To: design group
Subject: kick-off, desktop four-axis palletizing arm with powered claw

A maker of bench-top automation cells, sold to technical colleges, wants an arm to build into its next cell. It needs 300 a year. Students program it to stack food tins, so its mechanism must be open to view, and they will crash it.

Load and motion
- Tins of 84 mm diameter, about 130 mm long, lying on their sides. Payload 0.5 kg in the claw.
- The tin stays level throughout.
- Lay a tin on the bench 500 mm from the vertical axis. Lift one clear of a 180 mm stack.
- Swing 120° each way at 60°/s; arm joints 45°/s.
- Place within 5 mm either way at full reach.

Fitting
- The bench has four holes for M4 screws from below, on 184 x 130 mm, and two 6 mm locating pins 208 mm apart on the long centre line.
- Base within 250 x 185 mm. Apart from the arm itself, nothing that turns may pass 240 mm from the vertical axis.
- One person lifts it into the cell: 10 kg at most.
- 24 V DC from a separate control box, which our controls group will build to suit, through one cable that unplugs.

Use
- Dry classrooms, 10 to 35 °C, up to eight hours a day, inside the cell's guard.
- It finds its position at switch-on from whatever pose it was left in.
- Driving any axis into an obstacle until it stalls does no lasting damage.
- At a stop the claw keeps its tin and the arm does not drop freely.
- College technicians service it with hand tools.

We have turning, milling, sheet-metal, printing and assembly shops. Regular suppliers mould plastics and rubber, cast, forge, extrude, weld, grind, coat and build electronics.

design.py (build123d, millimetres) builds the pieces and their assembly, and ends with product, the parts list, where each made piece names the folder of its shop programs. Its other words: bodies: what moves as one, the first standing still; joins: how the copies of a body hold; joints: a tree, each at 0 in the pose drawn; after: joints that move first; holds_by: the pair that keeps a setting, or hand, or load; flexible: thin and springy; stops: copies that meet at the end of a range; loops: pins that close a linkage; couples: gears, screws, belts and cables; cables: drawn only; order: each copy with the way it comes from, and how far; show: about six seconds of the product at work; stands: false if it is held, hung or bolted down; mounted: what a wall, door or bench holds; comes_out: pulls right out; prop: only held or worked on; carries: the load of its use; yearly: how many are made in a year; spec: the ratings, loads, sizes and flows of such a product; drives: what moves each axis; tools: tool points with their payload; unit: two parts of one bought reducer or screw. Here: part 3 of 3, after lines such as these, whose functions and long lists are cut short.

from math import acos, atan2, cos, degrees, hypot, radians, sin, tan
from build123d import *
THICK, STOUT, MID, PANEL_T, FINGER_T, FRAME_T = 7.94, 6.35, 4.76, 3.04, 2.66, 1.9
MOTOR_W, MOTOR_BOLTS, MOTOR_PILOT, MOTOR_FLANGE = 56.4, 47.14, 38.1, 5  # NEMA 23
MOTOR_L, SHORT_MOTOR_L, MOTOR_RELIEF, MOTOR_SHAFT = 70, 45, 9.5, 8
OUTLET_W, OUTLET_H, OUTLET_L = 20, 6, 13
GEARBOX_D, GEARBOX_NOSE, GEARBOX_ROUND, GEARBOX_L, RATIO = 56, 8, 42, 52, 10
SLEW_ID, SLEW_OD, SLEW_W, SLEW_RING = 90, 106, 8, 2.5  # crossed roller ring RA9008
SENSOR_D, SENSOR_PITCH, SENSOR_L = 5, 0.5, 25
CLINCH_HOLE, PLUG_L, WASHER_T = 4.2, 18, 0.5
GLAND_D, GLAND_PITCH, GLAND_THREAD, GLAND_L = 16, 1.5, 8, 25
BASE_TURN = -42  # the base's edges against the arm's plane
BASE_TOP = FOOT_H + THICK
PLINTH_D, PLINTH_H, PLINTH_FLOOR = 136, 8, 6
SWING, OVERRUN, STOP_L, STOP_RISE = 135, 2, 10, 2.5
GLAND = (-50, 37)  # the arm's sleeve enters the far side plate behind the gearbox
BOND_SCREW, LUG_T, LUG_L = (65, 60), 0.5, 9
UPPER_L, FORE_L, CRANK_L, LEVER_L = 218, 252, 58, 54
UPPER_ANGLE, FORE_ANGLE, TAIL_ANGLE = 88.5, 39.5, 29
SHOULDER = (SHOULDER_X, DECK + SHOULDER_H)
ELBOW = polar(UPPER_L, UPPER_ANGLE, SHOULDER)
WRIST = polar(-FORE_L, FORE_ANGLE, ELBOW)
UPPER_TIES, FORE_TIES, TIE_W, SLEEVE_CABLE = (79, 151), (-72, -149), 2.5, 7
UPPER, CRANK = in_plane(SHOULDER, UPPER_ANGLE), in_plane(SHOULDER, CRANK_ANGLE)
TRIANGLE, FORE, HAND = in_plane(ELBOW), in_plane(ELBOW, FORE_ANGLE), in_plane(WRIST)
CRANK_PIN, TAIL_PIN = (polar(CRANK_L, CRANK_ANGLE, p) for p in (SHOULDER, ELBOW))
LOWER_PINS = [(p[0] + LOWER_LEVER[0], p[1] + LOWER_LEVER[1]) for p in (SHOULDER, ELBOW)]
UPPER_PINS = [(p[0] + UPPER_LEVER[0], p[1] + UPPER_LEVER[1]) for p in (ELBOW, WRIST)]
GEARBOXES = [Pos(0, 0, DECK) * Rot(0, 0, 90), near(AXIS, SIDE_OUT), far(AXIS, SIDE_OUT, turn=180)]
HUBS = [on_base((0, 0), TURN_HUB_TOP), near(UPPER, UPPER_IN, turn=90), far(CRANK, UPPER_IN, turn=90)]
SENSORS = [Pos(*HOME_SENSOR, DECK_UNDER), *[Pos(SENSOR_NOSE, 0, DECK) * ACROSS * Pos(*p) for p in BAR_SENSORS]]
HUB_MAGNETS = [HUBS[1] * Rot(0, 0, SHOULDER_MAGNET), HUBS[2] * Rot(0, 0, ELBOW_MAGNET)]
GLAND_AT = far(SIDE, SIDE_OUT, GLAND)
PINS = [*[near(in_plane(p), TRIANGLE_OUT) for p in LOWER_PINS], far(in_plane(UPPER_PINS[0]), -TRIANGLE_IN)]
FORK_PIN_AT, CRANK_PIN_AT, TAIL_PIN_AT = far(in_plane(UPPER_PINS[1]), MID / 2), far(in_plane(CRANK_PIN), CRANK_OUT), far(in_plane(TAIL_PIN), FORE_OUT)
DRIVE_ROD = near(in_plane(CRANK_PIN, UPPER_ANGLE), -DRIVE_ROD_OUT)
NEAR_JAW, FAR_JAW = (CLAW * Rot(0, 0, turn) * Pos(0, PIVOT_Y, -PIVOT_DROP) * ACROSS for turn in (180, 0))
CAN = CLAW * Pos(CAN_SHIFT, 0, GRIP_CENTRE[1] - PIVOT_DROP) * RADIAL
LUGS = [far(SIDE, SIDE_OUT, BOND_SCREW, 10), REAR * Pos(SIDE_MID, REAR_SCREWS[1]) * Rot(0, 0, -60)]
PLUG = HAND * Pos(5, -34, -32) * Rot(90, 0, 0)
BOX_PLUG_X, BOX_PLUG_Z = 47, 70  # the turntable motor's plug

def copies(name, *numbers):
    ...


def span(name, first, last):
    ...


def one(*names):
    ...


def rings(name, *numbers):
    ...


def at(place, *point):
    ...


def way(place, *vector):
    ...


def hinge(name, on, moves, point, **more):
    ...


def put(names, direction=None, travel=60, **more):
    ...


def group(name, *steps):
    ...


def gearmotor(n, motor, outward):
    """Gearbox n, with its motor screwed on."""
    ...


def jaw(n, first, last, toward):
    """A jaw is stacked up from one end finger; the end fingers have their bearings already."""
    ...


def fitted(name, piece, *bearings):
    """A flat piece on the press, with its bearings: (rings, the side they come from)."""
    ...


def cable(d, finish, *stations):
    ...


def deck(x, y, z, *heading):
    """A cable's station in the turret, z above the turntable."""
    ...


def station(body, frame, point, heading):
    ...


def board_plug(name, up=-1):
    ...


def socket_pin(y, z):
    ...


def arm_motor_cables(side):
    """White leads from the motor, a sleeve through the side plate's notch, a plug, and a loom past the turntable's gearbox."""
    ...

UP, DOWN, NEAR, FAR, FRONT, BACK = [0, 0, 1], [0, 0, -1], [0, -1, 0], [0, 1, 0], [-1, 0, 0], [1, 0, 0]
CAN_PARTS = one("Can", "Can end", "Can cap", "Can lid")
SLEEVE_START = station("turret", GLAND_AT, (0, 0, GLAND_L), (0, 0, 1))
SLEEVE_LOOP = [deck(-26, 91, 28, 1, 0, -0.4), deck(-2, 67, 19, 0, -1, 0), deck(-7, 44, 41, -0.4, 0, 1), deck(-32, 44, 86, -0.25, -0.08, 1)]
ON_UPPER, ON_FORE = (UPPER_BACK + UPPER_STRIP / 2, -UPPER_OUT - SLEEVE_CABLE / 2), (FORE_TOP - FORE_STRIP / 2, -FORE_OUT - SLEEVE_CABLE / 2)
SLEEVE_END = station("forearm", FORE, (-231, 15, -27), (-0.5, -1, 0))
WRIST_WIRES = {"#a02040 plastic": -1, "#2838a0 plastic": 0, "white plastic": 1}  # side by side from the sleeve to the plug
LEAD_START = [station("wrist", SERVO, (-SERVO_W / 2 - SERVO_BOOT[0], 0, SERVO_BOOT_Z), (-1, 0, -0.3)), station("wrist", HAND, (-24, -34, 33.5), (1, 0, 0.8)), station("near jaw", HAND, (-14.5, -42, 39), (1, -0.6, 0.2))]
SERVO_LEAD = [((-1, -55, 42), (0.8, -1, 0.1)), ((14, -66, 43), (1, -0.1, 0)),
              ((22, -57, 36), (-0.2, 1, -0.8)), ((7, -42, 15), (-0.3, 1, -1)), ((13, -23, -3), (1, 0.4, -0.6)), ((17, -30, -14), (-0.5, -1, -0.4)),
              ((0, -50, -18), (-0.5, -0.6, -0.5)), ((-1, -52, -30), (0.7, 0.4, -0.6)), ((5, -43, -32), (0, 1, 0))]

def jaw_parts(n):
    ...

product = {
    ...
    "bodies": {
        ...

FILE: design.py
        "elbow rotor": ["Arm rotor-2", "Gearbox sun-3", "Clamp screw-3"],
        "upper arm": one("Near upper plate", "Far upper plate", "Shoulder bearing outer ring", "Drive hub") + ["Hub set screw-2", "Gearbox carrier-2", "Magnet-2"]
        + span("Hub screw", 1, 4) + span("Upper pillar", 1, 6) + span("Upper arm screw", 1, 12) + span("Main bearing outer ring", 1, 2) + span("Upper arm tie", 1, 2),
        "crank": one("Crank", "Crank hub", "Shoulder bearing inner ring", "Crank pin", "Crank circlip") + ["Hub set screw-3", "Gearbox carrier-3", "Magnet-3"]
        + span("Crank screw", 1, 4) + copies("Rod bearing inner ring", 6, 7) + ["Circlip-9"],
        "drive rod": one("Drive rod") + span("Rod bearing outer ring", 6, 9),
        "lower rod": one("Upright rod") + copies("Rod bearing outer ring", 1, 2),
        "triangle": one("Triangle", "Elbow sleeve", "Sleeve set screw", "Elbow shaft") + span("Elbow spacer", 1, 2) + span("Main bearing inner ring", 1, 4)
        + copies("Rod pin", 2, 3) + copies("Rod bearing inner ring", 2, 3) + span("Circlip", 3, 6),
        "forearm": one("Near forearm plate", "Far forearm plate", "Tail pin") + span("Forearm pillar", 1, 6) + span("Forearm screw", 1, 12)
        + span("Main bearing outer ring", 3, 6) + copies("Rod bearing inner ring", 8, 9) + ["Circlip-10"] + span("Forearm tie", 1, 2),
        "level rod": one("Level rod", "Fork pin", "Fork spacer") + copies("Rod bearing outer ring", 3) + copies("Rod bearing inner ring", 4, 5) + copies("Circlip", 7, 8),
        "wrist": one("Wrist block", "Wrist shaft", "Wrist set screw", "Claw frame", "Servo case", "Servo shell", "Servo plug") + span("Wrist spacer", 1, 2)
        + span("Main bearing inner ring", 5, 6) + copies("Rod bearing outer ring", 4, 5) + span("Tongue screw", 1, 2) + span("Clinch nut", 1, 5)
        + span("Servo pillar", 1, 4) + span("Frame screw", 1, 4) + span("Tab screw", 1, 4) + one("Jaw spacer", "Jaw bearing inner ring", "Pivot screw")
        + span("Pivot sleeve", 1, 2) + span("Floating bearing inner ring", 1, 2) + span("Rear pivot screw", 1, 2) + span("Pivot washer", 1, 3),
        "near jaw": one("Drive finger", "Servo horn", "Servo screw") + jaw_parts(1) + ["Floating bearing outer ring-1"] + span("Horn screw", 1, 2),
        "far jaw": one("Idle finger", "Jaw bearing outer ring") + jaw_parts(2) + ["Floating bearing outer ring-2"],
        "can": CAN_PARTS,
    },
    # Every screw in metal goes in with medium threadlocker. An N7 seat can come out size for size, so the pressed bearing rings
    # also get retaining compound; only their press is listed
    "joins": [
        *[[dowel, "Turntable-1", "press"] for dowel in span("Dowel", 1, 6) + ["Stop pin-3"]],
        *[[dowel, "Base plate-1", "press"] for dowel in span("Base dowel", 1, 2)],
        *[[f"Foot-{n}", f"Foot spacer-{n}", "press"] for n in range(1, 5)],
        *[[stop, "Bearing housing-1", "press"] for stop in span("Stop pin", 1, 2)],
        *[[f"Magnet-{n}", host, "glue"] for n, host in enumerate(("Bearing housing-1", "Drive hub-1", "Crank hub-1"), 1)],
        *[[f"Main bearing outer ring-{n}", f"{host} plate-1", "press"] for n, host in enumerate(("Near upper", "Far upper", *("Near forearm", "Far forearm") * 2), 1)],
        *[[f"Rod bearing outer ring-{n}", host, "press"] for n, host in enumerate(2 * one("Upright rod") + one("Level rod") + 2 * one("Wrist block") + 4 * one("Drive rod"), 1)],
        ["Jaw bearing outer ring-1", "Idle finger-1", "press"], *[[f"Floating bearing outer ring-{n}", f"Rear finger-{n}", "press"] for n in (1, 2)],
        ["Shoulder bearing outer ring-1", "Far upper plate-1", "press"], ["Shoulder bearing inner ring-1", "Crank hub-1", "press"],
        ["Elbow sleeve-1", "Triangle-1", "press"],
        ["Rod pin-1", "Level anchor-1", "press"], ["Rod pin-2", "Triangle-1", "press"], ["Rod pin-3", "Triangle-1", "press"],
        ["Crank pin-1", "Crank-1", "press"], ["Tail pin-1", "Far forearm plate-1", "press"], ["Fork pin-1", "Level rod-1", "press"],
        *[[nut, "Claw frame-1", "press"] for nut in span("Clinch nut", 1, 5)],
        *[[rotor, f"Gearbox sun-{n}", "clamp"] for n, rotor in enumerate(("Turntable rotor-1", "Arm rotor-1", "Arm rotor-2"), 1)],
        *[[tie, "Far upper plate-1", "tie"] for tie in span("Upper arm tie", 1, 2)],
        *[[tie, "Far forearm plate-1", "tie"] for tie in span("Forearm tie", 1, 2)],
    ],
    "joints": [
        {"name": "turntable", "type": "hinge", "on": "base", "moves": "turret", "at": [0, 0, BASE_TOP + PLINTH_FLOOR + SLEW_W / 2], "axis": UP, "range": [BASE_TURN - SWING, BASE_TURN + SWING]},
        # The controller also keeps the crank 20 or more behind the upper arm, since the drive rod lies dead where the two meet;
        hinge("shoulder", "turret", "upper arm", SHOULDER, range=[87 - UPPER_ANGLE, 165 - UPPER_ANGLE], after={"elbow": -30}),  # 3 back, where the box is near, to 75 forward
        hinge("elbow", "turret", "crank", SHOULDER, range=[-10 - FORE_ANGLE, 75 - FORE_ANGLE], after={"shoulder": 37}),  # the forearm from 10 above level to 75 below
        hinge("triangle pivot", "upper arm", "triangle", ELBOW),
        hinge("forearm pivot", "triangle", "forearm", ELBOW),
        hinge("drive rod pivot", "crank", "drive rod", CRANK_PIN),
        hinge("lower rod pivot", "turret", "lower rod", LOWER_PINS[0]),
        hinge("level rod pivot", "triangle", "level rod", UPPER_PINS[0]),
        hinge("wrist pivot", "forearm", "wrist", WRIST),
        {"name": "claw", "type": "hinge", "on": "wrist", "moves": "near jaw", "at": at(NEAR_JAW), "axis": FRONT, "range": [-24, 56], "after": {"release": 140}},
        {"name": "far jaw pivot", "type": "hinge", "on": "wrist", "moves": "far jaw", "at": at(FAR_JAW), "axis": FRONT},
        {"name": "turntable rotor", "type": "hinge", "on": "turret", "moves": "turntable rotor", "at": at(GEARBOXES[0], 0, 0, GEARBOX_L), "axis": DOWN},
        {"name": "shoulder rotor", "type": "hinge", "on": "turret", "moves": "shoulder rotor", "at": at(GEARBOXES[1], 0, 0, GEARBOX_L), "axis": NEAR},
        {"name": "elbow rotor", "type": "hinge", "on": "turret", "moves": "elbow rotor", "at": at(GEARBOXES[2], 0, 0, GEARBOX_L), "axis": NEAR},
        {"name": "release", "type": "slide", "on": "wrist", "moves": "can", "at": at(CAN), "axis": FRONT, "range": [0, 140], "comes_out": True, "holds_by": ["Middle finger-1", "Can-1"]},
    ],
    # Homing needs no known pose: the elbow rises, then the shoulder leans back, then the turntable turns clockwise, each until its
    # sensor comes on. A sensor stays on from there to the stop behind it, so no axis can stand beyond its mark.
    "stops": [{"joint": "turntable", "at": BASE_TURN + side * (SWING + OVERRUN), "between": ["Stop pin-3", stop]} for side, stop in zip((1, -1), span("Stop pin", 1, 2))],
    "loops": [
        {"between": ["drive rod", "forearm"], "at": at(DRIVE_ROD, UPPER_L, 0, STOUT / 2), "axis": NEAR},
        {"between": ["lower rod", "triangle"], "at": at(PINS[1]), "axis": NEAR},
        {"between": ["level rod", "wrist"], "at": at(FORK_PIN_AT), "axis": NEAR},
    ],
    "couples": [
        *[{"follows": f"{joint} rotor", "drive": joint, "ratio": RATIO, "between": [f"Gearbox sun-{n}", f"Gearbox carrier-{n}"], "unit": True} for n, joint in enumerate(("turntable", "shoulder", "elbow"), 1)],
        {"follows": "far jaw pivot", "drive": "claw", "ratio": -1, "between": ["Idle finger-1", "Drive finger-1"]},
    ],
    # Steppers: the peak is holding torque x 10 x 0.9, and three quarters of it are left at speed. Servo: the peak is its stall torque.
    # The elbow's driver is set to 40% of its motor's current, which spares the drive rod's bearings in a stall.
    # There are no holding brakes. Shorted windings drag with up to 4.5 N m at a joint, but hold the loaded shoulder's 3.5 N m only below
    # 48 degrees a second. So a stop first halts the axes on their holding current, and shorts the windings from rest: in the relays' 10 ms the
    # shoulder gains 29 degrees a second, then sinks at 11 (the elbow at 8) until the claw rests on the bench or the crank on a pillar.
    "drives": [
        {"joint": "turntable", "by": ["Turntable stator-1", "Turntable rotor-1"], "rated": 5.4, "peak": 7.2, "speed": 60, "brake": False},
        {"joint": "shoulder", "by": ["Arm stator-1", "Arm rotor-1"], "rated": 12, "peak": 16, "speed": 45, "brake": False},
        {"joint": "elbow", "by": ["Arm stator-2", "Arm rotor-2"], "rated": 4.8, "peak": 6.4, "speed": 45, "brake": False},
        {"joint": "claw", "by": ["Servo case-1", "Servo horn-1"], "rated": 1, "peak": 1.9, "speed": 300, "brake": False},
    ],
    "tools": [{"on": "Claw frame-1", "at": at(CAN), "payload_kg": 0.5}],

    # Supply rails, all from the control box through the rear socket. The box holds a 24 V 10 A supply, the controller, three
    # 4 A step drivers, the latching stop button, a mains monitor, a stop relay with 40 ms of off-delay, and two brake relays.
    # The button, or the monitor at a power cut, opens the stop relay's loop. Its instant contacts break the step lines, and the axes halt
    # on full holding current. Its delayed contacts, within the 80 ms that the supply holds up at that current, then disable the drivers, cut
    # their supply and open the brake relays' coils together. These coils have a contact of their own and Zener clamps, so they release in
    # 10 ms whatever the drivers' capacitors hold, and their break contacts short both windings of the shoulder and elbow motors.
    # From a fast swing the turntable slips its poles instead of halting, and runs out on friction.
    #   Turntable motor, 2.5 A a phase: driver 1, socket poles 1-4, loom, motor plug, its own four leads.
    #   Shoulder and elbow motors, 3 A and 1.2 A a phase: drivers 2 and 3, poles 5-12, loom, motor plug, sleeve.
    #   24 V 1 A, taken ahead of the stop relay so that the claw keeps its grip: poles 13-14, board J1, fuse, the three home sensors (J3-J5) and the regulator.
    #   6 V, 3 A for a second and 1 A in the mean, from the regulator: board J2, gland, sleeve on the arm, servo plug, servo. Its pulse comes on pole 15.
    #   Servo current, 0.5 V an ampere: J1, pole 19. On a hard part the controller eases the pulse until 0.7 A flow, the claw's rated 1 N m.
    #   Home signals, pulled up to 24 V: J1, poles 16-18. J2 to J5 are of four different plug series, and named on the board.
    #   Earth: the cable's screen, the socket's shell, the rear panel, the yellow lead, the far side plate. Their lands are not anodised.
    "cables": [
        *arm_motor_cables(-1), *arm_motor_cables(1),
        cable(3.4, "white plastic", deck(MOTOR_W / 2 + OUTLET_H, 0, GEARBOX_L + SHORT_MOTOR_L - OUTLET_L / 2, 1, 0, 0), deck(BOX_PLUG_X, 0, BOX_PLUG_Z + PLUG_L / 2, 0, 0, -1)),
        cable(3.4, "white plastic", deck(BOX_PLUG_X, 0, BOX_PLUG_Z - PLUG_L / 2, 0, 0, -1), socket_pin(0, 7)),
        cable(3.5, "grey plastic", board_plug("socket", 1), deck(50, -19, 24, -0.2, 0.7, 0.7), deck(57, -5, 33, 0.8, 0.6, 0.1), socket_pin(0, -7)),
        cable(2.4, "black plastic", station("turret", SENSORS[0], (0, 0, SENSOR_L), (0, 0, 1)), deck(-38, 26, 29, 1, 0.1, -0.1), deck(0, 30, 20, 1, 0, 0),
              deck(28, 16, 24, 0.6, -0.8, 0), board_plug("turntable")),
        *[cable(2.4, "black plastic", station("turret", place, (0, 0, SENSOR_L), (0, 0, 1)), deck(-28, side * 30.3, 50, 1, 0, -0.05), deck(28, side * 30.3, 47, 1, 0, -0.05),
                deck(41, side * 17, 28, 0, -side * 0.6, -1), board_plug(name)) for place, side, name in zip(SENSORS[1:], (-1, 1), ("shoulder", "elbow"))],
        cable(3, "#a02040 plastic", board_plug("servo", 1), deck(32, 30, 39, -1, 0, 0), deck(0, 30, 38, -1, 0, 0), deck(-39, 21, GLAND[1], -1, 0, 0),
              station("turret", GLAND_AT, (0, 0, -GLAND_THREAD), (0, 0, 1)), SLEEVE_START),
        cable(SLEEVE_CABLE, "black rubber", SLEEVE_START, *SLEEVE_LOOP,
              *[station("upper arm", UPPER, (x, *ON_UPPER), (1, 0, 0)) for x in UPPER_TIES], station("upper arm", UPPER, (198, -53, -35), (1, 0.35, 0)),
              station("triangle", TRIANGLE, (-20, 31, -34.5), (-1, 0, 0)),
              *[station("forearm", FORE, (x, *ON_FORE), (-1, 0, 0)) for x in FORE_TIES], station("forearm", FORE, (-200, 51, -27), (-1, -0.6, 0)), SLEEVE_END),
        *[cable(1.8, finish, station("forearm", FORE, (-231 - 1.8 * side, 15 + 0.9 * side, -27), (-0.5, -1, 0)), station("wrist", PLUG, (-2.5 * side, 0, -PLUG_L / 2), (0, 0, 1)))
          for finish, side in WRIST_WIRES.items()],
        cable(2, "#e0601c plastic", *LEAD_START, *[station("wrist", HAND, *step) for step in SERVO_LEAD]),
        cable(1.6, "yellow plastic", station("turret", LUGS[0], (LUG_L, 0, 1.3), (1, 0, 0.3)), deck(98, 52, 66, 0.4, 0.2, 1), deck(92, 48, 74, -0.8, -0.5, 0.3),
              station("turret", LUGS[1], (LUG_L, 0, 1.3), (-1, 0, -0.2))),
    ],
    "order": [
        gearmotor(1, ["Turntable stator-1", "Turntable rotor-1"], UP),
        gearmotor(2, ["Arm stator-1", "Arm rotor-1"], NEAR),
        gearmotor(3, ["Arm stator-2", "Arm rotor-2"], FAR),
        # Every press fit is made on the bench, before the links are joined
        group("driven plate", put(["Near upper plate-1"]), put(rings("Main bearing", 1), FAR), put(["Drive hub-1"], FAR),
              put(span("Hub screw", 1, 4), NEAR), put(["Magnet-2"], way(HUB_MAGNETS[0], 1, 0))),
        group("near side", put(["Near side plate-1"]), put(["@gearmotor 2"], NEAR), put(span("Gearbox screw", 5, 8), FAR),
              put(["@driven plate"], FAR), put(["Hub set screw-2"], way(HUBS[1], 1, 0))),
        group("idle plate", put(["Far upper plate-1"]), put(rings("Main bearing", 2), NEAR), put(rings("Shoulder bearing", 1), NEAR), put(["Crank hub-1"], NEAR),
              put(["Magnet-3"], way(HUB_MAGNETS[1], 1, 0)), put(span("Upper pillar", 1, 6), NEAR), put(span("Upper arm screw", 7, 12), FAR)),
        fitted("drive rod", "Drive rod-1", *[(rings("Rod bearing", n), side) for n, side in zip((6, 8, 7, 9), (FAR, FAR, NEAR, NEAR))]),
        group("crank", put(["Crank-1"]), put(["Crank pin-1"], FAR), put(["Crank circlip-1"], NEAR), put(["@drive rod"], FAR), put(["Circlip-9"], FAR)),
        fitted("lower rod", "Upright rod-1", (rings("Rod bearing", 1), NEAR), (rings("Rod bearing", 2), NEAR)),
        group("anchor", put(["Level anchor-1"]), put(["Rod pin-1"], NEAR), put(["Circlip-2"], FAR), put(["@lower rod"], NEAR), put(["Circlip-1"], NEAR),
              put(["Sensor bar-1"], FRONT), put(span("Bar screw", 1, 2), FRONT), put(copies("Home sensor", 2, 3), FRONT), put(copies("Sensor nut", 2, 3), BACK)),
        group("wrist", put(["Level rod-1"]), put(rings("Rod bearing", 3), FAR), put(["Wrist block-1"], FRONT), put(["Fork pin-1"], FAR), put(["Fork spacer-1"], NEAR),
              put(rings("Rod bearing", 4), FAR), put(rings("Rod bearing", 5), NEAR), put(["Circlip-7"], FAR), put(["Circlip-8"], NEAR),
              put(["Wrist shaft-1"], NEAR), put(["Wrist set screw-1"], DOWN), put(["Wrist spacer-1"], NEAR), put(["Wrist spacer-2"], FAR)),
        group("level linkage", put(["Triangle-1"]), put(["Elbow sleeve-1"], FAR), put(["Rod pin-2"], NEAR), put(["Circlip-4"], FAR), put(["Rod pin-3"], FAR),
              put(["Circlip-6"], NEAR), put(["Elbow shaft-1"], NEAR, 80), put(["Sleeve set screw-1"], BACK, 100), put(["@wrist"], FAR), put(["Circlip-5"], FAR)),
        fitted("near forearm", "Near forearm plate-1", (rings("Main bearing", 3), FAR), (rings("Main bearing", 5), FAR)),
        group("forearm", put(["Far forearm plate-1"]), put(rings("Main bearing", 4), NEAR), put(rings("Main bearing", 6), NEAR), put(["Tail pin-1"], FAR),
              put(["@crank"], NEAR), put(["Circlip-10"], NEAR), put(span("Forearm pillar", 1, 6), NEAR), put(span("Forearm screw", 7, 12), FAR), put(["@level linkage"], NEAR, 80),
              put(["@near forearm"], NEAR), put(span("Forearm screw", 1, 6), NEAR), put(["Elbow spacer-1"], NEAR), put(["Elbow spacer-2"], FAR)),
        # The arm is stacked up from its far side, and the near side goes on over the elbow shaft
        group("arm", put(["Far side plate-1"]), put(["Gland-1"], FAR), put(["@gearmotor 3"], FAR), put(span("Gearbox screw", 9, 12), NEAR), put(["@idle plate"], NEAR),
              put(["@forearm"], NEAR, 80), put(span("Crank screw", 1, 4), NEAR), put(["@anchor"], NEAR, 80), put(["Circlip-3"], NEAR), put(["@near side"], NEAR)),
        group("turntable", put(["Turntable-1"]), put(span("Dowel", 1, 6) + ["Stop pin-3"], UP), put(["@gearmotor 1"], UP), put(span("Gearbox screw", 1, 4), DOWN),
              put(["Turntable hub-1"], DOWN), put(["Hub set screw-1"], way(HUBS[0], 1, 0), 150), put(["Home sensor-1"], UP), put(["Sensor nut-1"], UP),
              put(span("Board pillar", 1, 4), UP), put(["Junction board-1"], UP, 150), put(span("Board screw", 1, 4), UP, 150)),
        group("slewing ring", put(["Bearing housing-1"]), put(span("Stop pin", 1, 2), UP), put(["Magnet-1"], UP), put(rings("Slewing bearing", 1), DOWN), put(["Spigot-1"], UP)),
        group("base", put(["Base plate-1"]), put(span("Base dowel", 1, 2), UP), put(span("Foot spacer", 1, 4), DOWN), put(span("Foot", 1, 4), DOWN),
              put(["Plinth-1"], UP), put(["Coupling disc-1"], UP)),
        fitted("near rear finger", "Rear finger-1", (rings("Floating bearing", 1), BACK)),
        fitted("far rear finger", "Rear finger-2", (rings("Floating bearing", 2), BACK)),
        fitted("idle finger", "Idle finger-1", (rings("Jaw bearing", 1), FRONT)),
        group("near jaw", *jaw(1, "@near rear finger", "Drive finger-1", FRONT)),
        group("far jaw", *jaw(2, "@idle finger", "@far rear finger", BACK)),
        group("front pivot", put(["Pivot screw-1"]), put(["Pivot washer-1"], BACK)),
        *[group(f"rear pivot {n}", put([f"Rear pivot screw-{n}"]), put([f"Pivot washer-{n + 1}"], FRONT), put([f"Pivot sleeve-{n}"], FRONT)) for n in (1, 2)],
        # The tab screws are tightened with the servo's hub in its slot
        group("claw", put(["Claw frame-1"]), put(copies("Clinch nut", 1, 2), DOWN), put(["Clinch nut-3"], path=[[5, 0, 0], [0, 0, -30]]),
              put(copies("Clinch nut", 4, 5), path=[[-5, 0, 0], [0, 0, -30]]), put(span("Servo pillar", 1, 4), path=[[15, 0, 0], [0, 0, -30]]), put(span("Frame screw", 1, 4), FRONT),
              put(one("Servo case", "Servo shell", "Servo horn"), DOWN), put(span("Tab screw", 1, 4), path=[[14, 0, 0], [0, 0, -30]]),
              put(["Servo screw-1"], FRONT), put(["@near jaw"], path=[[-2, 0, 0], [0, -70, 0]]), put(span("Horn screw", 1, 2), FRONT),
              put(["@rear pivot 1"], BACK), put(["@far jaw"], FAR, 80), put(["Jaw spacer-1"], UP), put(["@front pivot"], FRONT), put(["@rear pivot 2"], BACK)),
        group("rear panel", put(["Rear panel-1"]), put(["Socket-1"], BACK), put(["Socket nut-1"], FRONT)),
        # The near plate's screws and the crank hub's set screw come last, when dowels and shafts have lined the arm up
        put(["@turntable"]), put(["@arm"], UP, 150), put(span("Deck screw", 1, 8), DOWN),
        put(span("Upper arm screw", 1, 6), NEAR), put(["Hub set screw-3"], way(HUBS[2], 1, 0)),
        put(["@slewing ring"], DOWN), put(["Clamp ring-1"], DOWN), put(span("Spigot screw", 1, 6), DOWN), put(["@base"], DOWN), put(span("Housing screw", 1, 6), DOWN),
        put(span("Motor plug", 1, 2), FRONT, 90), put(["Motor plug-3"], UP),
        put(["@claw"], DOWN, 30), put(span("Tongue screw", 1, 2), UP),
        put(["@rear panel"], BACK), put(["Ring lug-2"], BACK), put(span("Panel screw", 5, 8), BACK), put(["Ring lug-1"], FAR), put(["Lug screw-1"], FAR),
        put(["Lid-1"], BACK, 120), put(span("Panel screw", 1, 4), UP),
        put(span("Upper arm tie", 1, 2) + span("Forearm tie", 1, 2), in_place="tied"), put(["Servo plug-1"], FAR),
        put(CAN_PARTS, FRONT, 120),
    ],
    "show": [
        {"move": {"shoulder": 8, "elbow": -40}, "seconds": 1},
        {"move": {"turntable": -140}, "seconds": 2.4},
        {"move": {"shoulder": 44, "elbow": -10.5}, "seconds": 1},
        {"move": {"claw": 45}, "seconds": 0.4},
        {"move": {"claw": 0}, "seconds": 0.4},
        {"move": {"shoulder": 15, "elbow": -25}, "seconds": 0.8},
    ],
    # Unbolted it tips when the arm reaches out or swings over a long side of the base, so it always works bolted down. The user's four M4 screws come up
    # through the bench into the steel spacers in the feet, with 1.2 kN each (on wood, over wide washers); full reach (12 N m) takes 50 N off a corner.
    # Their friction holds 80 N m of swing, and two 6 mm pins in the bench holes bring the base back to its place.
    "mounted": ["Base plate-1"], "stands": False,
    "carries": [{"on": ["Claw frame-1"], "newtons": 10}],  # the payload, and as much again for speeding up
    "spec": {"grams": 10200, "volts": 24,  # estimated: 9.8 kg for the robot with its cables, and the can
             "loads": [{"joint": "turntable", "newton_metres": 7.2}, {"joint": "shoulder", "newton_metres": 16}, {"joint": "elbow", "newton_metres": 6.4}]},
}
